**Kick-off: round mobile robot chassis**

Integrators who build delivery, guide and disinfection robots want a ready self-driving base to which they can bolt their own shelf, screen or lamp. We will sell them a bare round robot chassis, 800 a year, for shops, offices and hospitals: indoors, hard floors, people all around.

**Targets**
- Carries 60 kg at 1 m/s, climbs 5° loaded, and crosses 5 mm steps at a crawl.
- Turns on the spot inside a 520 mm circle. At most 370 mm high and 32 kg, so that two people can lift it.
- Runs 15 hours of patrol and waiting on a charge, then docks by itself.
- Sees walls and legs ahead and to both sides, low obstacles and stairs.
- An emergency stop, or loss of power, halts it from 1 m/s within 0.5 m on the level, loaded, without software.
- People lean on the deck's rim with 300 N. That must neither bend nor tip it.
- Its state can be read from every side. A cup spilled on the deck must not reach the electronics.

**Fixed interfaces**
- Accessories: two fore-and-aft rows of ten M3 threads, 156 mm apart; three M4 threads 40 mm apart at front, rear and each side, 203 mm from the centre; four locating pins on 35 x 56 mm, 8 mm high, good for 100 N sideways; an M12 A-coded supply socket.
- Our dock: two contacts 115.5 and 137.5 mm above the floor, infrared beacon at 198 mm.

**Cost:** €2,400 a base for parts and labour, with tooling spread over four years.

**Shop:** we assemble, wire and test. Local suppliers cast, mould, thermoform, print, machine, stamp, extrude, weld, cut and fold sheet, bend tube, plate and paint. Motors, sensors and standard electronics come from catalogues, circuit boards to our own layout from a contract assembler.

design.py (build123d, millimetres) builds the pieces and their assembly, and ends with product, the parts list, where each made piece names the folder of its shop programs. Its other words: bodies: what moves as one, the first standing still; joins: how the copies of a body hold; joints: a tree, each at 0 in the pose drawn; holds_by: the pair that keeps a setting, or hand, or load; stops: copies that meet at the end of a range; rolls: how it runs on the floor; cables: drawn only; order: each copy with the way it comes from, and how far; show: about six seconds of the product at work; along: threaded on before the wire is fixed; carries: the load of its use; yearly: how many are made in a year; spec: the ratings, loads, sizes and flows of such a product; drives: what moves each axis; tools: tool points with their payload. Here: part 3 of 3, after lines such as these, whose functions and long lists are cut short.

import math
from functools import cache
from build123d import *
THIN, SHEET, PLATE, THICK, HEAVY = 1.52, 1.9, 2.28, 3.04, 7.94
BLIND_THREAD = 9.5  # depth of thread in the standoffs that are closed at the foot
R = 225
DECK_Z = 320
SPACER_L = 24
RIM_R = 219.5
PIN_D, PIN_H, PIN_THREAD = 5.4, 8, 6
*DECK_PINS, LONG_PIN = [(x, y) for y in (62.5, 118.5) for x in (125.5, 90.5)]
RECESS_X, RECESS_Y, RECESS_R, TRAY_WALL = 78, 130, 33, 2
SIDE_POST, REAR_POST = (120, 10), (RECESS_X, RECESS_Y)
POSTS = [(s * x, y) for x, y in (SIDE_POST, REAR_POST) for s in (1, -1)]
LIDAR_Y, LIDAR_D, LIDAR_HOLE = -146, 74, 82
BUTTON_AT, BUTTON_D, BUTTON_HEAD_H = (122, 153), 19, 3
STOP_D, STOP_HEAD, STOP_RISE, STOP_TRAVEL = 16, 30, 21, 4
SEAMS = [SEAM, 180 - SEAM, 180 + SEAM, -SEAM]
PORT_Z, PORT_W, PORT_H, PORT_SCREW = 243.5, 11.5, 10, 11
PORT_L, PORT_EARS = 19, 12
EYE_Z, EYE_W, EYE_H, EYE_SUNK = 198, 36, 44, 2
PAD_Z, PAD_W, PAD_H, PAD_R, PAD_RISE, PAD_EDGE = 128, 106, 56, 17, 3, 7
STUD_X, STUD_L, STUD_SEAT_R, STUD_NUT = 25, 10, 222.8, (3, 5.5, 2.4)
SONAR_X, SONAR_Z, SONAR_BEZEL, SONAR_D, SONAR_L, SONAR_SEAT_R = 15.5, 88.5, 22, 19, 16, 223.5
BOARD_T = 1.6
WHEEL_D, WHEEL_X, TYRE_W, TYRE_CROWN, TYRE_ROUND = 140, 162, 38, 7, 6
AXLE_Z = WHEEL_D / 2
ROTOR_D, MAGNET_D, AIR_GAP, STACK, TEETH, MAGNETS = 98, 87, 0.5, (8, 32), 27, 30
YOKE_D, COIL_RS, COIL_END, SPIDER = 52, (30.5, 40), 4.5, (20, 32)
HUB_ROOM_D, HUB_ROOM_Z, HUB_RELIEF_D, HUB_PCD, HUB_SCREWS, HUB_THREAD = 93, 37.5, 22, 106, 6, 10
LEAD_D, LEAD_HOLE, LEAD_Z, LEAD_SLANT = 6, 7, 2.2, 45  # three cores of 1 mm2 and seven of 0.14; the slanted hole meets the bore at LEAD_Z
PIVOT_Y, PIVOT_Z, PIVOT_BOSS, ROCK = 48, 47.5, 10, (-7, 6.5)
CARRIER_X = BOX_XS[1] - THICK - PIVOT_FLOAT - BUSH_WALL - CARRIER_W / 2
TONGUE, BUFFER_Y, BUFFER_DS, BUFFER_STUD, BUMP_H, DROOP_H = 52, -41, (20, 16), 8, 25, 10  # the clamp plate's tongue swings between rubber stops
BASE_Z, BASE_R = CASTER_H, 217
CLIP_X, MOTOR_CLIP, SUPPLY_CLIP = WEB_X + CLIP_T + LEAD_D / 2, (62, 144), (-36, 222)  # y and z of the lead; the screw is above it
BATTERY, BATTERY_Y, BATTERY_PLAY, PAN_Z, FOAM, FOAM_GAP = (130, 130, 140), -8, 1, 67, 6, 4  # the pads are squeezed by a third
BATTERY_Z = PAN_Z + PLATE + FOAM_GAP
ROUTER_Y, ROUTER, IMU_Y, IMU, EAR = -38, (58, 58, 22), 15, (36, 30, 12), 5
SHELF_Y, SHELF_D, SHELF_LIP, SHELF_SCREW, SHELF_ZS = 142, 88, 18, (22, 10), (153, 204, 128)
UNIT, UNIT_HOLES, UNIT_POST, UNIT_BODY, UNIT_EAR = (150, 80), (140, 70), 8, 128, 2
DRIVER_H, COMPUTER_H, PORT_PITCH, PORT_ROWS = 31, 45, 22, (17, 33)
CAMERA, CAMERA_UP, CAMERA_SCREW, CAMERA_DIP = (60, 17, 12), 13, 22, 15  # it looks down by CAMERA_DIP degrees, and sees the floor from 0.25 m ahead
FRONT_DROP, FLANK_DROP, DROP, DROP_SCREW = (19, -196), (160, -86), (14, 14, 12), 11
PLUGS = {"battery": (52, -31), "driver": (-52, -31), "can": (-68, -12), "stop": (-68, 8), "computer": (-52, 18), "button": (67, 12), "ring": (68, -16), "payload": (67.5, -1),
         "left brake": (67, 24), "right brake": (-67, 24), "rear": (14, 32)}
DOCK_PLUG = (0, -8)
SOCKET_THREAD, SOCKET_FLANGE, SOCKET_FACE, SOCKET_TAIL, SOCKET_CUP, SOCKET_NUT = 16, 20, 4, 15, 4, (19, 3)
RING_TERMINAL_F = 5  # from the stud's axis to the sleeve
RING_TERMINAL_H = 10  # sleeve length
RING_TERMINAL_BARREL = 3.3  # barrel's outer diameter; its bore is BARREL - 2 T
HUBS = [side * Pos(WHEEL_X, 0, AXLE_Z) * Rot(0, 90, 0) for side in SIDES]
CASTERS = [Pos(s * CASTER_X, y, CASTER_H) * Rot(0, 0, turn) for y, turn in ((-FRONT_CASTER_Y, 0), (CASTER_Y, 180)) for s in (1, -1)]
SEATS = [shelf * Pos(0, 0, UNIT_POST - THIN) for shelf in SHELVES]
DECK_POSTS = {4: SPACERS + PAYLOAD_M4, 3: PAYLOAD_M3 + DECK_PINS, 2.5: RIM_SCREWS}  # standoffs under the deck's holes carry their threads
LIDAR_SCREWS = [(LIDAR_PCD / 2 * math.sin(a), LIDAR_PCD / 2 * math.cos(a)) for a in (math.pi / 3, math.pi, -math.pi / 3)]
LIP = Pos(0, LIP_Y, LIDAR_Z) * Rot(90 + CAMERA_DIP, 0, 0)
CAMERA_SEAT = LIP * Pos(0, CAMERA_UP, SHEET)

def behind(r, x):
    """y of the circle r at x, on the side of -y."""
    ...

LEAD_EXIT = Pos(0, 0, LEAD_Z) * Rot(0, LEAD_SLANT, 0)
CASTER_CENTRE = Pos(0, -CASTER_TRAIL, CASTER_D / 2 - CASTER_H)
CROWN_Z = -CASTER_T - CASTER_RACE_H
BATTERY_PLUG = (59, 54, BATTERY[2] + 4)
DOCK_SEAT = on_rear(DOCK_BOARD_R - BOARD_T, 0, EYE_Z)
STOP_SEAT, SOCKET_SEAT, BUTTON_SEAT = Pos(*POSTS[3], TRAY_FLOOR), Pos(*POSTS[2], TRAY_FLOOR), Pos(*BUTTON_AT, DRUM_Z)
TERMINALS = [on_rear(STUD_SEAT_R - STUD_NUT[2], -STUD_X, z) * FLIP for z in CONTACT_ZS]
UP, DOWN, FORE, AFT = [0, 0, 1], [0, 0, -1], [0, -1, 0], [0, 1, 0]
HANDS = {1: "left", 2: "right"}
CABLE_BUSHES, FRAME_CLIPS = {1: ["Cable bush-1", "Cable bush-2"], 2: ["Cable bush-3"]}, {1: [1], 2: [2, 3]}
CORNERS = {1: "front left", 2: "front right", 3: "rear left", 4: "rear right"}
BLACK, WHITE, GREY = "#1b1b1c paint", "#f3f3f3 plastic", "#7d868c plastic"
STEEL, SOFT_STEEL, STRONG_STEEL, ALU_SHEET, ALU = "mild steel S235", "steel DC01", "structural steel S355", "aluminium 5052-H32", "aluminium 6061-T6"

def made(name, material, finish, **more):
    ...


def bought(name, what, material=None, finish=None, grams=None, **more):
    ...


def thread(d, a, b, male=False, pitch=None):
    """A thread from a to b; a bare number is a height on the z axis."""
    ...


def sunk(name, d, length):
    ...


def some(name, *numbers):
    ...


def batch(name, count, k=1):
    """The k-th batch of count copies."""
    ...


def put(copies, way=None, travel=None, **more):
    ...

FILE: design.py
def group(name, steps, way, travel):
    """Built aside, then put in as one."""
    return [{"group": name, "steps": steps}, put("@" + name, way, travel)]


def outward(k):
    return [1 if k == 1 else -1, 0, 0]


def inward(k):
    return outward(3 - k)


def radial(degrees):
    return [math.sin(math.radians(degrees)), -math.cos(math.radians(degrees)), 0]


def lead(d, *corners, colour="black", moving=None, on=0):
    """A cable through corners that are rounded to 3.3 d; its first points, on of them, ride on the body moving."""
    line = [Vector(*c) for c in corners]
    ways = [(b - a).normalized() for a, b in zip(line, line[1:])]
    points = [(line[0], ways[0])]
    for corner, a, b in zip(line[1:], ways, ways[1:]):
        run = 3.3 * d * math.tan(math.radians(a.get_angle(b)) / 2)
        points += [(corner - a * run, a), (corner + b * run, b)]
    points.append((line[-1], ways[-1]))
    points = [p for p, before in zip(points, [None] + points) if not before or (p[0] - before[0]).length > 0.5]
    return {"d": d, "finish": f"{colour} rubber", "through": [[moving if k < on else "body", list(p), list(w)] for k, (p, w) in enumerate(points)]}


def plug(name, z, dx=0, dy=0):
    """The last two corners of a cable that comes down from the height z onto a plug of the power board."""
    x, y, top = (SEATS[1] * Pos(*PLUGS[name], BOARD_T) * Pos(dx, dy)).position
    return (x, y, z), (x, y, top)


def port(seat, side, k, x, dz=0, row=0):
    """The last two corners of a cable that comes in from x, through the frame's window, to socket k on the end of the driver or the computer."""
    _, y, z = (seat * Pos(0, PORT_PITCH * k, PORT_ROWS[row] + dz)).position
    return (side * x, y, z), (side * UNIT_BODY / 2, y, z)


def down_to_port(seat, side, k, x, z, **more):
    """The same, for a cable that first comes down from the height z outside the frame."""
    corner, end = port(seat, side, k, x, **more)
    return (*corner[:2], z), corner, end


def loom(k, x):
    """Corners of lead k of the rear shell from x on: tied to the other five, it runs through a service loop of 290 mm to their one plug."""
    dy, step = 3 * (k % 3), 3 * (k // 3)
    y, low, top, turn = LOOM_Y + dy, 160 + step, 252 + step, -62 - step
    return (x, y, low), (turn, y, low), (turn, y, top), *plug("rear", top, 2 * step, dy - 3)


def in_motor(k, *points):
    return [(HUBS[k - 1] * Pos(*p)).position for p in points]


def through_clip(side, clip, *offsets):
    """Corners on the line that runs through a cable clip, so far before or behind it."""
    return [(side * CLIP_X, clip[0] + dy, clip[1]) for dy in offsets]


def drive_module(k):
    def one(name):
        return f"{name}-{k}"

    def two(name):
        return batch(name, 2, k)

    out, back = outward(k), inward(k)
    hub = [put(one("Hub")), *[put(f"Key pin-{2 * k - n}", way, 12) for n, way in enumerate((FORE, AFT) if k == 1 else (AFT, FORE))], put(one("Tyre"), back, 45),
           put([one("Hub bearing outer ring"), one("Hub bearing inner ring")], back, 50), put(one("Magnet ring"), back, 40)]
    cover = [put(one("Motor cover")), put([one("Cover bearing outer ring"), one("Cover bearing inner ring")], out, 15), put(one("Shaft seal"), back, 10), put(one("Encoder ring"), out, 8)]
    motor = [put(one("Axle")), put(one("Lead bush"), Plane(HUBS[k - 1] * LEAD_EXIT).z_dir, 20), put([one("Stator"), one("Windings"), one("Hall board")], out, 50), put(one("Bearing shim"), out, 12),
             *group(f"{HANDS[k]} hub", hub, out, 55), *group(f"{HANDS[k]} motor cover", cover, back, 70), put(batch("Motor screw", HUB_SCREWS, k), back, 15), put(one("Lead seal"), back, 12)]
    carrier = [put(one("Carrier")), *[put(bush, outward(n), 14) for n, bush in enumerate(two("Pivot bush"), 1)], *group(f"{HANDS[k]} motor", motor, DOWN, 80),
               put(one("Clamp plate"), DOWN, 30), put([*batch("Clamp screw", 4, k), one("Droop stop")], DOWN, 25)]
    module = [put(one("Wheel box")), put(batch("Beam nut", 4, k), FORE, 5), {"group": f"{HANDS[k]} carrier", "steps": carrier}, put(f"@{HANDS[k]} carrier", path=[[0, -2, 0], [0, 0, 110]]),
              put(one("Pivot pin"), back, 50), put(one("Pivot screw"), out, 11)]
    return [*group(f"{HANDS[k]} drive", module, DOWN, 60), put(batch("Box screw", 4, k), DOWN, 12)]


def caster(k):
    return [f"Caster {part}-{k}" for part in ("plate", "fork", "wheel")]


def side_frame(k):
    nuts = some("Post nut", 2 * k - 1, 2 * k, 2 * k + 3, 2 * k + 4)
    return group(f"{HANDS[k]} frame", [put(f"{HANDS[k].title()} frame-1"), put(nuts, DOWN, 5), put(CABLE_BUSHES[k], UP, 6), put(some("Clip screw", *FRAME_CLIPS[k]), inward(k), 14),
                                       put(some("Cable clip", *FRAME_CLIPS[k]), outward(k), 12), put(some("Clip nut", *FRAME_CLIPS[k]), outward(k), 10)], UP, 25)


def upright(k):
    *feet, head = batch("Upright nut", 3, k)
    return group(f"upright {k}", [put(f"Upright-{k}"), put(feet, UP, 5), put(head, DOWN, 5), put(batch("Panel nut", 4, k), radial(SEAMS[k - 1] + 180), 5)], UP, 20)


def between_frames(name, k, steps, way):
    """A shelf or the sensor bracket, with its clinch nuts and what it carries."""
    left, right = (4 * k - 3, 4 * k - 1), (4 * k - 2, 4 * k)
    nuts = [put(some("Shelf nut", *left), inward(1), 5), put(some("Shelf nut", *right), inward(2), 5)]
    return [*group(name, steps[:1] + nuts + steps[1:], way, 100), put(some("Shelf screw", *left), outward(1), 12), put(some("Shelf screw", *right), outward(2), 12)]


def shelf(k, unit):
    steps = [put(f"Shelf-{k}"), put(batch("Unit standoff", 4, k), DOWN, 12), put(unit, UP, 20), put(batch("Unit screw", 4, k), UP, 10)]
    return between_frames(f"shelf {k}", k, steps, FORE if k == 3 else AFT)


MOTOR = "frameless outer-rotor motor 98 x 24, 37 V 100 W, 7 N m, 15 N m peak, with Hall sensors and a 4096-count encoder reader"
CASTER = "swivel castor, top plate 77 x 67, 75 x 31 polyurethane, 75 kg"
STOP = "emergency stop button 16 mm, 30 mm low head, twist release, 2 NC, IP65"
BUTTON = "panel push button 19 mm, latching, flush, 3 mm head, 48 V 5 A"
SOCKET = "circular connector M12 A, 4 pins, panel, front mount, 250 V, 4 A"
TERMINAL = "crimp ring terminal M3, red, 0.5-1.5 mm2"
LOWER_POSTS = batch("Deck spacer", len(DECK_POSTS[4])) + batch("Payload spacer", len(DECK_POSTS[3])) + batch("Rim spacer", len(DECK_POSTS[2.5])) + batch("Tray standoff", 2)
UNDER_BASE = batch("Base nut", 8) + batch("Guard stud", 4)
OVER_BASE = batch("Caster nut", 8) + batch("Bump stop nut", 2) + batch("Base nut", 20)[8:] + batch("Skirt nut", 12)
TERMINAL_ENDS = [(terminal * Pos(RING_TERMINAL_F + RING_TERMINAL_H, 0, RING_TERMINAL_BARREL / 2)).position for terminal in TERMINALS]
LOOM_Y, CORES = 191, (14, 0, LEAD_Z + 14)  # the rear loom lies behind the shelves; the motor lead's jacket ends inside the stator
LIP_FRONT = list((LIP * Pos(0, 0, 1)).position - LIP.position)
PANEL_WAYS = [radial(a) for a in SEAMS]

product = {
    "name": "Round self-driving robot chassis",
    "yearly": 800,
    "pieces": {
        **made("Base plate", STEEL, BLACK), **made("Left frame", SOFT_STEEL, BLACK), **made("Right frame", SOFT_STEEL, BLACK), **made("Upright", SOFT_STEEL, "zinc steel"),
        **made("Wheel box", STRONG_STEEL, BLACK), **made("Battery pan", STEEL, BLACK), **made("Battery guard", ALU_SHEET, "aluminium"), **made("Battery pad", "foam", "black foam"),
        **made("Shelf", ALU_SHEET, "aluminium"), **made("Sensor bracket", ALU_SHEET, BLACK), **made("Inner cover", ALU_SHEET, BLACK), **made("Post", ALU, "#141414 paint"),
        **made("Lower deck", STEEL, BLACK), **made("Deck rib", "aluminium 6063-T6", "aluminium"), **made("Deck", STEEL, "#3a3939 paint"), **made("LED carrier", ALU_SHEET, "aluminium"),
        **made("Light ring", "acrylic", "#8ff3fb plastic"), **made("Recess tray", "ABS", "#141414 plastic"),
        **made("Front panel", "ABS", WHITE), **made("Rear panel", "ABS", WHITE), **made("Side panel", "ABS", WHITE), **made("Seam strip", "ABS", WHITE),
        **made("Front skirt", "ABS", GREY), **made("Rear skirt", "ABS", GREY), **made("Side skirt", "ABS", GREY),
        **made("Front window", "acrylic", "#38383a plastic"), **made("Rear window", "acrylic", "#38383a plastic"), **made("Charging strip", "copper", "copper"),
        **made("Carrier", ALU, "aluminium"), **made("Clamp plate", STRONG_STEEL, "zinc steel"), **made("Caster arm", STRONG_STEEL, BLACK), **made("Cross beam", STRONG_STEEL, BLACK),
        **made("Pivot pin", "stainless steel 303", "stainless steel"), **made("Tray gasket", "foam", "black foam"), **made("Post plug", "foam", "black foam"),
        **made("Hub", ALU, "#3c3c3d paint"), **made("Motor cover", ALU, "#3c3c3d paint"), **made("Axle", "steel C45", "blackened steel"), **made("Tyre", "rubber NR", "black rubber"),
        **made("Power board", "FR4", "green"), **made("Docking board", "FR4", "green"),
        **bought("Stator", MOTOR, "electrical steel", "steel", 480), **bought("Windings", MOTOR, "copper", "copper", 260), **bought("Hall board", MOTOR, "FR4", "green plastic", 5),
        **bought("Magnet ring", MOTOR, "steel", "nickel", 280), **bought("Encoder ring", "magnetic encoder ring 48 x 41 x 4, 64 poles", "ferrite", "black plastic", 8),
        **bought("Cover bearing inner ring", "BEARING 6003"), **bought("Cover bearing outer ring", "BEARING 6003"), **bought("Hub bearing inner ring", "BEARING 6001"), **bought("Hub bearing outer ring", "BEARING 6001"),
        **bought("Shaft seal", "rotary shaft seal 17 x 30 x 7, type A, nbr", "rubber", "black rubber", 7.4),
        **bought("Pivot bush", "flanged composite bush 12 x 14 x 12, flange 20", "mild steel strip with sintered bronze and PTFE lining", "tin-plated steel", 4.88),
        **bought("Caster spacer", "aluminium round spacer M6 x 10, plain, outside 12", "aluminium", "aluminium", 2.19),
        **bought("Bump stop", "conical rubber buffer 20 x 25, M6 x 8 stud", "rubber", "black rubber", 12, threads=[thread(6, 0, BUFFER_STUD, True)]),
        **bought("Droop stop", "conical rubber buffer 20 x 10, M6 x 8 stud", "rubber", "black rubber", 7, threads=[thread(6, 0, BUFFER_STUD, True)]),
        **bought("Caster plate", CASTER, "steel", "blackened steel", 125), **bought("Caster fork", CASTER, "steel", BLACK, 150), **bought("Caster wheel", CASTER, "polyurethane", "black rubber", 110),
        **bought("Battery", "lithium-ion battery pack 10S8P, 37 V 20 Ah, 740 Wh, 30 A, with a protection board that reads its thermistor", "PVC", "#2b62b8 plastic", 4600),
        **bought("Motor driver", "two-channel servo driver for hub motors, 24 to 48 V, 15 A a channel, CAN, hard-wired enable", "aluminium", "#26282b paint", 420),
        **bought("Computer", "fanless navigation computer, 12 V 15 W, Ethernet, USB, serial and I/O", "aluminium", "aluminium", 520),
        **bought("Router", "mini Wi-Fi router, 5 V 2 W, inner aerials", "ABS", "white plastic", 50), **bought("Inertial sensor", "six-axis inertial sensor module, USB, 5 V 0.2 W", "aluminium", "red paint", 25),
        **bought("Lidar", "single-line lidar, 905 nm, 25 m, 270 degrees, 12 V 3 W, Ethernet", "PC", "#101010 plastic", 240, threads=[thread(3, (x, y, 0), (x, y, 7)) for x, y in LIDAR_SCREWS]),
        **bought("Depth camera", "depth camera module, USB, 5 V 2 W", "aluminium", "black plastic", 35, threads=[thread(3, (x, 0, 0), (x, 0, 6)) for x in (CAMERA_SCREW, -CAMERA_SCREW)]),
        **bought("Drop sensor", "infrared drop sensor, 5 V 0.1 W", "ABS", "black plastic", 6), **bought("Sonar", "ultrasonic range sensor 19 mm in a rubber sleeve, 5 V 0.1 W", "rubber", "#d9dadb plastic", 10),
        **bought("LED tape", "LED tape 10 mm, cyan, 12 V 8 W, self-adhesive, 1.32 m", "silicone", "white plastic", 30),
        **bought("Charging socket", "DC barrel socket 5.5 x 2.5 with ears, 48 V 5 A", "PA6", "#dcdcdc plastic", 5),
        **bought("Stop button", STOP, "pa6", "black plastic", 10, threads=[thread(STOP_D, -0.5, -11, True, 1)]), **bought("Stop button head", STOP, "pa6", "#c4161c plastic", 6),
        **bought("Stop button nut", STOP, "pa6", "grey plastic", 1.5, threads=[thread(STOP_D, 0, 4, False, 1)]),
        **bought("Power button", BUTTON, "stainless steel 304", "stainless steel", 22, threads=[thread(BUTTON_D, 0, -16, True, 1)]), **bought("Power button cap", BUTTON, "stainless steel 304", "stainless steel", 3.6),
        **bought("Power button nut", BUTTON, "nickel brass", "nickel", 4.2, threads=[thread(BUTTON_D, 0, 3, False, 1)]),
        **bought("Payload socket", SOCKET, "brass, nickel plated", "nickel", 18, threads=[thread(SOCKET_THREAD, 0, -SOCKET_TAIL, True, 1.5)]),
        **bought("Payload socket insert", SOCKET, "pa66", "black plastic", 2), **bought("Payload socket pins", SOCKET, "brass, gold plated", "gold", 0.77),
        **bought("Payload socket nut", SOCKET, "brass, nickel plated", "nickel", 2.8, threads=[thread(SOCKET_THREAD, -TRAY_WALL, -TRAY_WALL - SOCKET_NUT[1], False, 1.5)]),
        **bought("Cable bush", "open nylon snap bush for a 17.5 mm hole, 15 bore", "PA6", "black plastic", 0.7),
        **bought("Cable clip", "nylon P-clip 6 mm, 10 wide, M4, black", "pa6", "black plastic", 0.6, flexible=True),
        **bought("Lead seal", "flanged cable sleeve 6 x 8.4 x 10", "silicone", "black rubber", 0.4), **bought("Bearing shim", "ground shim ring 12 x 17 x 0.5", "steel", "steel", 0.4),
        **bought("Lead bush", "silicone-coated glass sleeving, 6 bore, 14 long", "silicone", "white rubber", 0.15),
        **bought("Contact terminal", TERMINAL, "copper, tinned", "tin", 0.42), **bought("Contact terminal sleeve", TERMINAL, "pvc", "red plastic", 0.08),
        **bought("Deck pin", "round male-female standoff M3 x 8 + 6", "steel", "blackened steel", threads=[thread(3, 0, -PIN_THREAD, True)]),
        **bought("Long pin", "round female standoff M3 x 32", "steel", "blackened steel", threads=[thread(3, 0, PIN_THREAD)]),
        **bought("Contact stud", "brass stud M3 x 10", "brass", "brass", threads=[thread(3, (STUD_X, behind(R + PAD_RISE, STUD_X) + STUD_L, 0), (STUD_X, behind(R + PAD_RISE, STUD_X) + 1, 0), True)]),
        **bought("Deck spacer", "blind self-clinching standoff M4 x 24", "steel", "blackened steel", threads=[thread(4, SPACER_L, SPACER_L - BLIND_THREAD)]),
        **bought("Payload spacer", "blind self-clinching standoff M3 x 24", "steel", "blackened steel", threads=[thread(3, SPACER_L, SPACER_L - BLIND_THREAD)]),
        **bought("Rim spacer", "STANDOFF M2.5x24", finish="blackened steel"), **bought("Tray standoff", "STANDOFF M3x6", finish="blackened steel"),
        # The robot shakes: every screw into metal has a dry locking patch, since a liquid locker would craze the ABS.
        **sunk("Deck screw", 4, 8), **sunk("Rib screw", 4, 8), **sunk("Cover screw", 4, 8), **sunk("Post bolt", 4, 40), **sunk("Rim screw", 2.5, 8), **sunk("Pin screw", 3, 6),
        **{name: {"bought": size} for size, names in {
            "ISO7380 M3x6": ("Unit screw", "Sensor screw", "Panel screw"), "ISO7380 M4x8": ("Upright screw", "Shelf screw", "Skirt screw"), "ISO7380 M4x12": ("Motor screw", "Clip screw"),
            "ISO7380 M5x8": ("Frame screw", "Box screw", "Beam screw"), "ISO7380 M5x12": ("Pan screw",), "ISO7380 M6x10": ("Caster screw", "Pivot screw"), "ISO7380 M6x20": ("Arm screw", "Rear caster screw"),
            "ISO4762 M6x20": ("Clamp screw",), "TAPPING 2.9x9.5": ("Boss screw",), "ISO4032 M3": ("Contact nut",), "ISO10511 M3": ("Strip nut",), "ISO10511 M4": ("Clip nut",), "ISO7040 M5": ("Guard nut",),
            "CLINCH M3": ("Panel nut",), "CLINCH M4": ("Post nut", "Shelf nut", "Skirt nut", "Upright nut"), "CLINCH M5": ("Base nut", "Beam nut"), "CLINCH M6": ("Caster nut", "Bump stop nut"),
            "STANDOFF M3x8": ("Unit standoff",), "STUD M5x12": ("Guard stud",), "ISO2338 3x8": ("Key pin",)}.items() for name in names},
        **bought("Tray screw", "ISO7380 M3x6", finish="blackened steel"),
    },
    "bodies": {
        "body": ["Base plate-1"],
        **{f"{hand} carrier": [f"{n}-{k}" for n in ("Carrier", "Clamp plate", "Droop stop", "Caster arm", "Axle", "Lead seal", "Lead bush", "Bearing shim", "Stator", "Windings", "Hall board",
                                                    "Cover bearing inner ring", "Hub bearing inner ring")] + [f"Caster plate-{k + 2}"] + batch("Pivot bush", 2, k)
           + [copy for n in ("Clamp screw", "Arm screw", "Caster spacer", "Rear caster screw") for copy in batch(n, 4, k)] for k, hand in HANDS.items()},
        **{f"{hand} wheel": [f"{n}-{k}" for n in ("Hub", "Tyre", "Motor cover", "Magnet ring", "Encoder ring", "Shaft seal", "Cover bearing outer ring", "Hub bearing outer ring")]
           + batch("Motor screw", HUB_SCREWS, k) + batch("Key pin", 2, k) for k, hand in HANDS.items()},
        **{f"{corner} fork": [f"Caster fork-{k}"] for k, corner in CORNERS.items()},
        **{f"{corner} roller": [f"Caster wheel-{k}"] for k, corner in CORNERS.items()},
        "stop head": ["Stop button head-1"], "power cap": ["Power button cap-1"],
    },
    "joins": [
        *[[nut, "Base plate-1", "press"] for nut in OVER_BASE + UNDER_BASE],
        *[[nut, f"Upright-{k}", "press"] for k in range(1, 5) for nut in batch("Upright nut", 3, k) + batch("Panel nut", 4, k)],
        *[[nut, f"{hand.title()} frame-1", "press"] for k, hand in HANDS.items() for nut in some("Post nut", 2 * k - 1, 2 * k, 2 * k + 3, 2 * k + 4)],
        *[[nut, f"Wheel box-{k}", "press"] for k in HANDS for nut in batch("Beam nut", 4, k)],
        *[[nut, sheet, "press"] for k, sheet in enumerate([*batch("Shelf", 3), "Sensor bracket-1"], 1) for nut in batch("Shelf nut", 4, k)],
        *[[post, sheet, "press"] for k, sheet in enumerate([*batch("Shelf", 3), "Battery guard-1"], 1) for post in batch("Unit standoff", 4, k)],
        *[[post, "Lower deck-1", "press"] for post in LOWER_POSTS],
        *[[f"{a}-{k}", f"{b}-{k}", how] for k in HANDS for a, b, how in (
            ("Tyre", "Hub", "glue"), ("Encoder ring", "Motor cover", "glue"), ("Lead seal", "Axle", "press"), ("Lead bush", "Axle", "glue"),
            ("Magnet ring", "Hub", "glue"), ("Stator", "Axle", "glue"),  # retaining compound for 175 C; the key pins and the flat carry the torque
            ("Hub bearing outer ring", "Hub", "press"), ("Cover bearing outer ring", "Motor cover", "press"), ("Shaft seal", "Motor cover", "press"),
            ("Hub bearing inner ring", "Axle", "press"), ("Cover bearing inner ring", "Axle", "press"))],  # the inner rings are a push fit, h6, between their shoulders
        *[[pin, f"Hub-{k}", "press"] for k in HANDS for pin in batch("Key pin", 2, k)],
        *[[bush, f"Carrier-{k}", "press"] for k in HANDS for bush in batch("Pivot bush", 2, k)],
        ["Post plug-1", "Post-1", "press"],
        ["Battery pad-1", "Battery pan-1", "glue"], ["Battery pad-2", "Battery guard-1", "glue"], ["LED tape-1", "LED carrier-1", "glue"],
        ["Light ring-1", "Lower deck-1", "glue"], ["LED carrier-1", "Lower deck-1", "glue"],  # beads of silicone, which let the ring grow when warm
        ["Payload socket insert-1", "Payload socket-1", "glue"],  # it comes fixed in its shell
        *[[bush, f"{hand.title()} frame-1", "snap"] for k, hand in HANDS.items() for bush in CABLE_BUSHES[k]],
        ["Front window-1", "Front panel-1", "glue"], ["Rear window-1", "Rear panel-1", "glue"], *[[sonar, "Rear skirt-1", "press"] for sonar in batch("Sonar", 2)],
        *[[stud, f"Charging strip-{k}", "solder"] for k in (1, 2) for stud in batch("Contact stud", 2, k)],  # hard-soldered with silver
        *[[f"Seam strip-{k}", f"Upright-{k}", "snap"] for k in range(1, 5)],
    ],
    "joints": [
        *[{"name": f"{hand} suspension", "type": "hinge", "on": "body", "moves": f"{hand} carrier", "at": [outward(k)[0] * CARRIER_X, PIVOT_Y, PIVOT_Z], "axis": [1, 0, 0], "range": list(ROCK)}
          for k, hand in HANDS.items()],
        *[{"name": f"{hand} drive", "type": "hinge", "on": f"{hand} carrier", "moves": f"{hand} wheel", "at": list((HUBS[k - 1] * Pos(0, 0, TYRE_W / 2)).position), "axis": [1, 0, 0]} for k, hand in HANDS.items()],
        *[{"name": f"{corner} swivel", "type": "hinge", "on": "body" if k < 3 else f"{HANDS[k - 2]} carrier", "moves": f"{corner} fork", "at": list((CASTERS[k - 1] * Pos(0, 0, CROWN_Z)).position), "axis": UP}
          for k, corner in CORNERS.items()],
        *[{"name": f"{corner} caster", "type": "hinge", "on": f"{corner} fork", "moves": f"{corner} roller", "at": list((CASTERS[k - 1] * CASTER_CENTRE).position), "axis": [1, 0, 0]} for k, corner in CORNERS.items()],
        {"name": "stop", "type": "slide", "on": "body", "moves": "stop head", "at": list(STOP_SEAT.position), "axis": DOWN, "range": [0, STOP_TRAVEL], "holds_by": ["Stop button head-1", "Stop button-1"]},
        {"name": "power", "type": "slide", "on": "body", "moves": "power cap", "at": list(BUTTON_SEAT.position), "axis": DOWN, "range": [0, 2.5], "holds_by": ["Power button cap-1", "Power button-1"]},
    ],
    "stops": [{"joint": f"{hand} suspension", "at": at, "between": pair} for k, hand in HANDS.items()
              for at, pair in zip(ROCK, ([f"Clamp plate-{k}", f"Bump stop-{k}"], [f"Droop stop-{k}", f"Wheel box-{k}"]))],
    "drives": [{"joint": f"{hand} drive", "by": [f"Stator-{k}", f"Magnet ring-{k}"], "rated": 7, "peak": 15, "speed": 820, "brake": False} for k, hand in HANDS.items()],
    "tools": [{"on": "Deck-1", "at": [0, 0, DECK_Z], "payload_kg": 60}],
    "carries": [{"on": ["Deck-1"], "newtons": 590}],
    "rolls": {"along": FORE, "wheels": [[f"{hand} drive", f"Tyre-{k}"] for k, hand in HANDS.items()] + [[f"{corner} caster", f"Caster wheel-{k}"] for k, corner in CORNERS.items()]},
    # 37 V: battery, 25 A fuse on the power board; through a precharge resistor and then the rail's transistors to the driver (7 A rated, 16 A peak).
    # The battery's plug, behind the left side panel, isolates it for shipping and is pulled before the pan comes down.
    # Switched 37 V: through a 5 A fuse and the power button to the converter (1 A). Payload socket (2.6 A): through a 3 A fuse and a transistor of its own.
    # 12 V, 3 A: converter on the power board; computer (which feeds the lidar), LED tape and both brake relays, 2.8 A in all.
    # 5 V, 0.5 A: regulator on the power board; controller, CAN, docking board and sonars. Camera, router, inertial and drop sensors hang on the computer's 5 V ports.
    # The camera finds low obstacles and stairs from 0.25 m on. The drop sensors back it up; where it sees no floor, or the map has a stair, the robot keeps under 0.3 m/s.
    # Each hub motor: one lead from the driver through its axle, with three phases, Hall sensors and encoder; its plug is crimped on after threading. The driver takes CAN and its enable from the power board.
    # Brake: a second lead in each motor's plug takes the phases to a relay that shorts them whenever its coil is dead. From 1 m/s the loaded robot then stops in 0.3 to 0.4 m,
    # and on 5 degrees it creeps at 0.1 m/s. The driver's enable lies across these coils, and so drops before the contacts close.
    # Stop button: one contact in series with the brake coils and the enable, the other with the gate drive of the motor rail and the payload socket. Neither waits for the controller.
    # Charging, 42 V, through a 7.5 A fuse: the strips (5 A) and the socket (3 A) reach the battery through diodes, and so are dead off the charger.
    "cables": [
        lead(6, *[(x, BATTERY_Y + BATTERY_PLUG[1], BATTERY_Z + BATTERY_PLUG[2]) for x in (BATTERY_PLUG[0], 91)], (91, 78, 252), *plug("battery", 254), colour="red"),
        lead(5, *plug("driver", 252)[::-1], (-78, 84, 252), (-78, 84, 216), (-114, 84, 216), *down_to_port(SEATS[0], -1, -1, 114, 216), colour="red"),
        lead(3, *plug("can", 234)[::-1], *down_to_port(SEATS[0], -1, 0, 108, 234), colour="blue"),

        *[cable for k, s in ((1, 1), (2, -1)) for cable in (
            lead(LEAD_D, *in_motor(k, CORES, (-0.8, 0, LEAD_Z + 0.1)), (s * 76, 0, AXLE_Z), (s * 76, 0, 116), *through_clip(s, MOTOR_CLIP, -42, 16), (s * 126, 124, 158), *port(SEATS[0], s, 1, 126, -3),
                 moving=f"{HANDS[k]} carrier", on=5),
            *[lead(2, *in_motor(k, CORES, (20, y, LEAD_Z + 20), (20, y, 35), (COIL_RS[0], y, 35)), moving=f"{HANDS[k]} carrier", on=6) for y in (-2.2, 0, 2.2)],
            lead(1, *in_motor(k, CORES, (18, 6, 18), (19, 8, 10), (27, 11.5, STACK[0] - COIL_END)), moving=f"{HANDS[k]} carrier", on=6, colour="grey"),
            lead(4, *plug(f"{HANDS[k]} brake", 234)[::-1], *down_to_port(SEATS[0], s, 1, 108, 234, dz=3), colour="yellow"))],
        lead(LEAD_D, *plug("computer", 254)[::-1], (-56, 96, 254), (-80, 68, 228), *through_clip(-1, SUPPLY_CLIP, 86, -20), *down_to_port(SEATS[2], -1, 1, 114, SUPPLY_CLIP[1])),
        lead(4, (0, LIDAR_Y + LIDAR_D / 2, 238), (0, -88, 238), (-60, -88, 206), (-122, -88, 206), *down_to_port(SEATS[2], -1, 0, 122, 206), colour="blue"),
        lead(4, *[(CAMERA_SEAT * Pos(x, 0, CAMERA[2] / 2)).position for x in (CAMERA[0] / 2, 56)], (56, -196, 200), (66, -166, 200), *down_to_port(SEATS[2], 1, -1, 112, 200)),
        lead(4, (ROUTER[0] / 2, ROUTER_Y, 237), (64, ROUTER_Y, 237), (76, -76, 222), (112, -76, 222), *down_to_port(SEATS[2], 1, 1, 112, 222), colour="blue"),
        lead(3, (IMU[0] / 2, IMU_Y, 231), (56, IMU_Y, 231), (84, -30, 204), (84, -84, 204), (119, -84, 204), *down_to_port(SEATS[2], 1, 0, 119, 204)),
        *[cable for s in (1, -1) for cable in (
            lead(3, *[(s * FRONT_DROP[0], FRONT_DROP[1], z) for z in (BASE_Z, 190)], (s * 60, -186, 190), (s * 76, -SHELF_Y, 190), *down_to_port(SEATS[2], s, 0, 104, 190, dz=2, row=1)),
            lead(3, *[(s * FLANK_DROP[0], FLANK_DROP[1], z) for z in (BASE_Z, 140)], *port(SEATS[2], s, 0, 104, -2, 1)))],
        lead(4, (STOP_SEAT * Pos(0, 0, -26)).position, (*POSTS[3], 252), *plug("stop", 230), colour="yellow"),
        lead(5, (SOCKET_SEAT * Pos(0, 0, -SOCKET_TAIL - SOCKET_CUP)).position, (*POSTS[2], 252), *plug("payload", 228)),
        lead(3, (BUTTON_SEAT * Pos(0, 0, -34)).position, (*BUTTON_AT, 218), (100, 154, 218), (84, 154, 238), *plug("button", 238)),
        lead(3, (151.5, 148.8, 307), (SIDE_POST[0], 118, 307), (*SIDE_POST, 307), (*SIDE_POST, 226), (84, SIDE_POST[1], 226), (66, 24, 256), (66, 80, 256), *plug("ring", 240)),
        *[lead(3, end, (x, end.Y, end.Z), (x, LOOM_Y + 3 * k, end.Z), *loom(k, x), colour=colour) for k, (end, x, colour) in enumerate(zip(TERMINAL_ENDS, (-3, -6), ("black", "red")))],
        lead(3, (DOCK_SEAT * Pos(*DOCK_PLUG)).position, (0, LOOM_Y + 6, EYE_Z + DOCK_PLUG[1]), *loom(2, 0)),
        lead(4, (0, R - PORT_L, PORT_Z), (0, LOOM_Y, PORT_Z), (24, LOOM_Y, 222), *loom(3, 24), colour="red"),
        *[lead(3, (x, SONAR_SEAT_R - SONAR_L, SONAR_Z), (x, LOOM_Y + 3 * (k % 3), SONAR_Z), *loom(k, x)) for k, x in ((4, SONAR_X), (5, -SONAR_X))],
    ],
    "order": [
        put("Base plate-1"), put(OVER_BASE, UP, 6), put(UNDER_BASE, DOWN, 14), put(batch("Bump stop", 2), DOWN, 12), *drive_module(1), *drive_module(2),
        put("Cross beam-1", DOWN, 40), put(batch("Beam screw", 8), AFT, 12), put(batch("Caster arm", 2), UP, 20), put(batch("Arm screw", 8), UP, 25),
        *side_frame(1), *side_frame(2), put(batch("Frame screw", 8), UP, 12),
        put(batch("Caster spacer", 8), DOWN, 15), *[put(caster(k), DOWN, 30) for k in CORNERS], put(batch("Caster screw", 8), DOWN, 14), put(batch("Rear caster screw", 8), DOWN, 22),
        put(batch("Drop sensor", 4), DOWN, 20), put(batch("Sensor screw", 13)[5:], DOWN, 10),
        *group("guard", [put("Battery guard-1"), put(batch("Unit standoff", 4, 4), DOWN, 12), put("Battery pad-2", DOWN, 110), put(["Router-1", "Inertial sensor-1"], UP, 20), put(batch("Unit screw", 4, 4), UP, 10)], UP, 165),
        put(batch("Guard nut", 4), UP, 12),
        *shelf(1, "Motor driver-1"), *shelf(2, "Power board-1"), *shelf(3, "Computer-1"),
        *between_frames("sensors", 4, [put("Sensor bracket-1"), put("Depth camera-1", LIP_FRONT, 20), put(some("Sensor screw", 4, 5), [-v for v in LIP_FRONT], 10),
                                       put("Lidar-1", UP, 20), put(batch("Sensor screw", 3), DOWN, 10)], FORE),
        *[step for k in range(1, 5) for step in upright(k)], put(batch("Upright screw", 8), DOWN, 12),
        *group("cover", [put("Inner cover-1"), put(["Power button-1", "Power button cap-1"], UP, 40), put("Power button nut-1", DOWN, 36)], UP, 45), put(batch("Cover screw", 4), UP, 12),
        put(batch("Post", 4), UP, 30), put("Post plug-1", UP, 30),
        *group("lower deck", [put("Lower deck-1"), put(LOWER_POSTS, DOWN, 28), put(batch("Deck rib", 2), UP, 25), put("Long pin-1", UP, 25), put([*batch("Rib screw", 6), "Pin screw-1"], DOWN, 12),
                              put("LED carrier-1", UP, 25), put("LED tape-1", in_place="wound"), put("Light ring-1", UP, 25)], UP, 20),
        put(batch("Post bolt", 8), UP, 45), put(batch("Tray gasket", 2), UP, 40),
        *group("tray", [put("Recess tray-1"), put(["Stop button-1", "Stop button head-1"], UP, 50), put("Stop button nut-1", DOWN, 28),
                        put(["Payload socket-1", "Payload socket insert-1", "Payload socket pins-1"], UP, 45), put("Payload socket nut-1", DOWN, 22)], UP, 55),
        put(batch("Tray screw", 2), UP, 30),
        put("Deck-1", UP, 20), put(batch("Deck screw", 10) + batch("Rim screw", 8), UP, 12), put(batch("Deck pin", 3), UP, 8),
        put("Front skirt-1", FORE, 100), *[put(f"Side skirt-{k}", outward(k), 50) for k in HANDS],
        *group("rear", [put("Rear panel-1"), put("Rear window-1", AFT, 10), put(["Docking board-1", "Charging socket-1"], FORE, 20), put(batch("Boss screw", 4), FORE, 10),
                        put("Rear skirt-1", DOWN, 10), put(batch("Sonar", 2), AFT, 22),
                        *[step for k in (1, 2) for step in group(f"contact {k}", [put(f"Charging strip-{k}"), put(batch("Contact stud", 2, k), FORE, 12)], AFT, 15)],
                        put(batch("Strip nut", 2) + batch("Contact nut", 2), FORE, 10), put(batch("Contact terminal", 2) + batch("Contact terminal sleeve", 2), FORE, 10),
                        put(batch("Contact nut", 2, 2), FORE, 10)], AFT, 100),
        put(batch("Skirt screw", 12), DOWN, 12),
        *group("battery", [put("Battery pan-1"), put("Battery pad-1", UP, 40), put("Battery-1", UP, 40)], DOWN, 220), put(batch("Pan screw", 4), DOWN, 12),
        *group("front", [put("Front panel-1"), put("Front window-1", FORE, 10)], FORE, 100), *[put(f"Side panel-{k}", outward(k), 50) for k in HANDS],
        *[step for k, way in enumerate(PANEL_WAYS, 1) for step in (put(batch("Panel screw", 4, k), way, 12), put(f"Seam strip-{k}", way, 14))],
    ],
    "show": [
        {"move": {"power": 2.5}, "seconds": 0.3}, {"light": True, "seconds": 0.3},
        {"move": {"front left swivel": 180, "front right swivel": -180}, "seconds": 0.8},
        {"move": {"roll": 450}, "seconds": 1.8},
        {"move": {"front left swivel": 0, "front right swivel": 0, "rear left swivel": 180, "rear right swivel": -180}, "seconds": 0.8},
        {"move": {"roll": 0}, "seconds": 1.8}, {"move": {"stop": STOP_TRAVEL}, "seconds": 0.3},
    ],
    "spec": {"size": [2 * R, 2 * R + PAD_RISE + THIN, DECK_Z + PIN_H], "grams": 28000, "volts": 37, "run_hours": 15,
             "loads": [{"on": "Deck-1", "newtons": 300, "way": DOWN, "at": [0, -RIM_R + 10, DECK_Z]}, {"on": "Long pin-1", "newtons": 100, "way": FORE, "at": [*LONG_PIN, DECK_Z + PIN_H]}]},
}
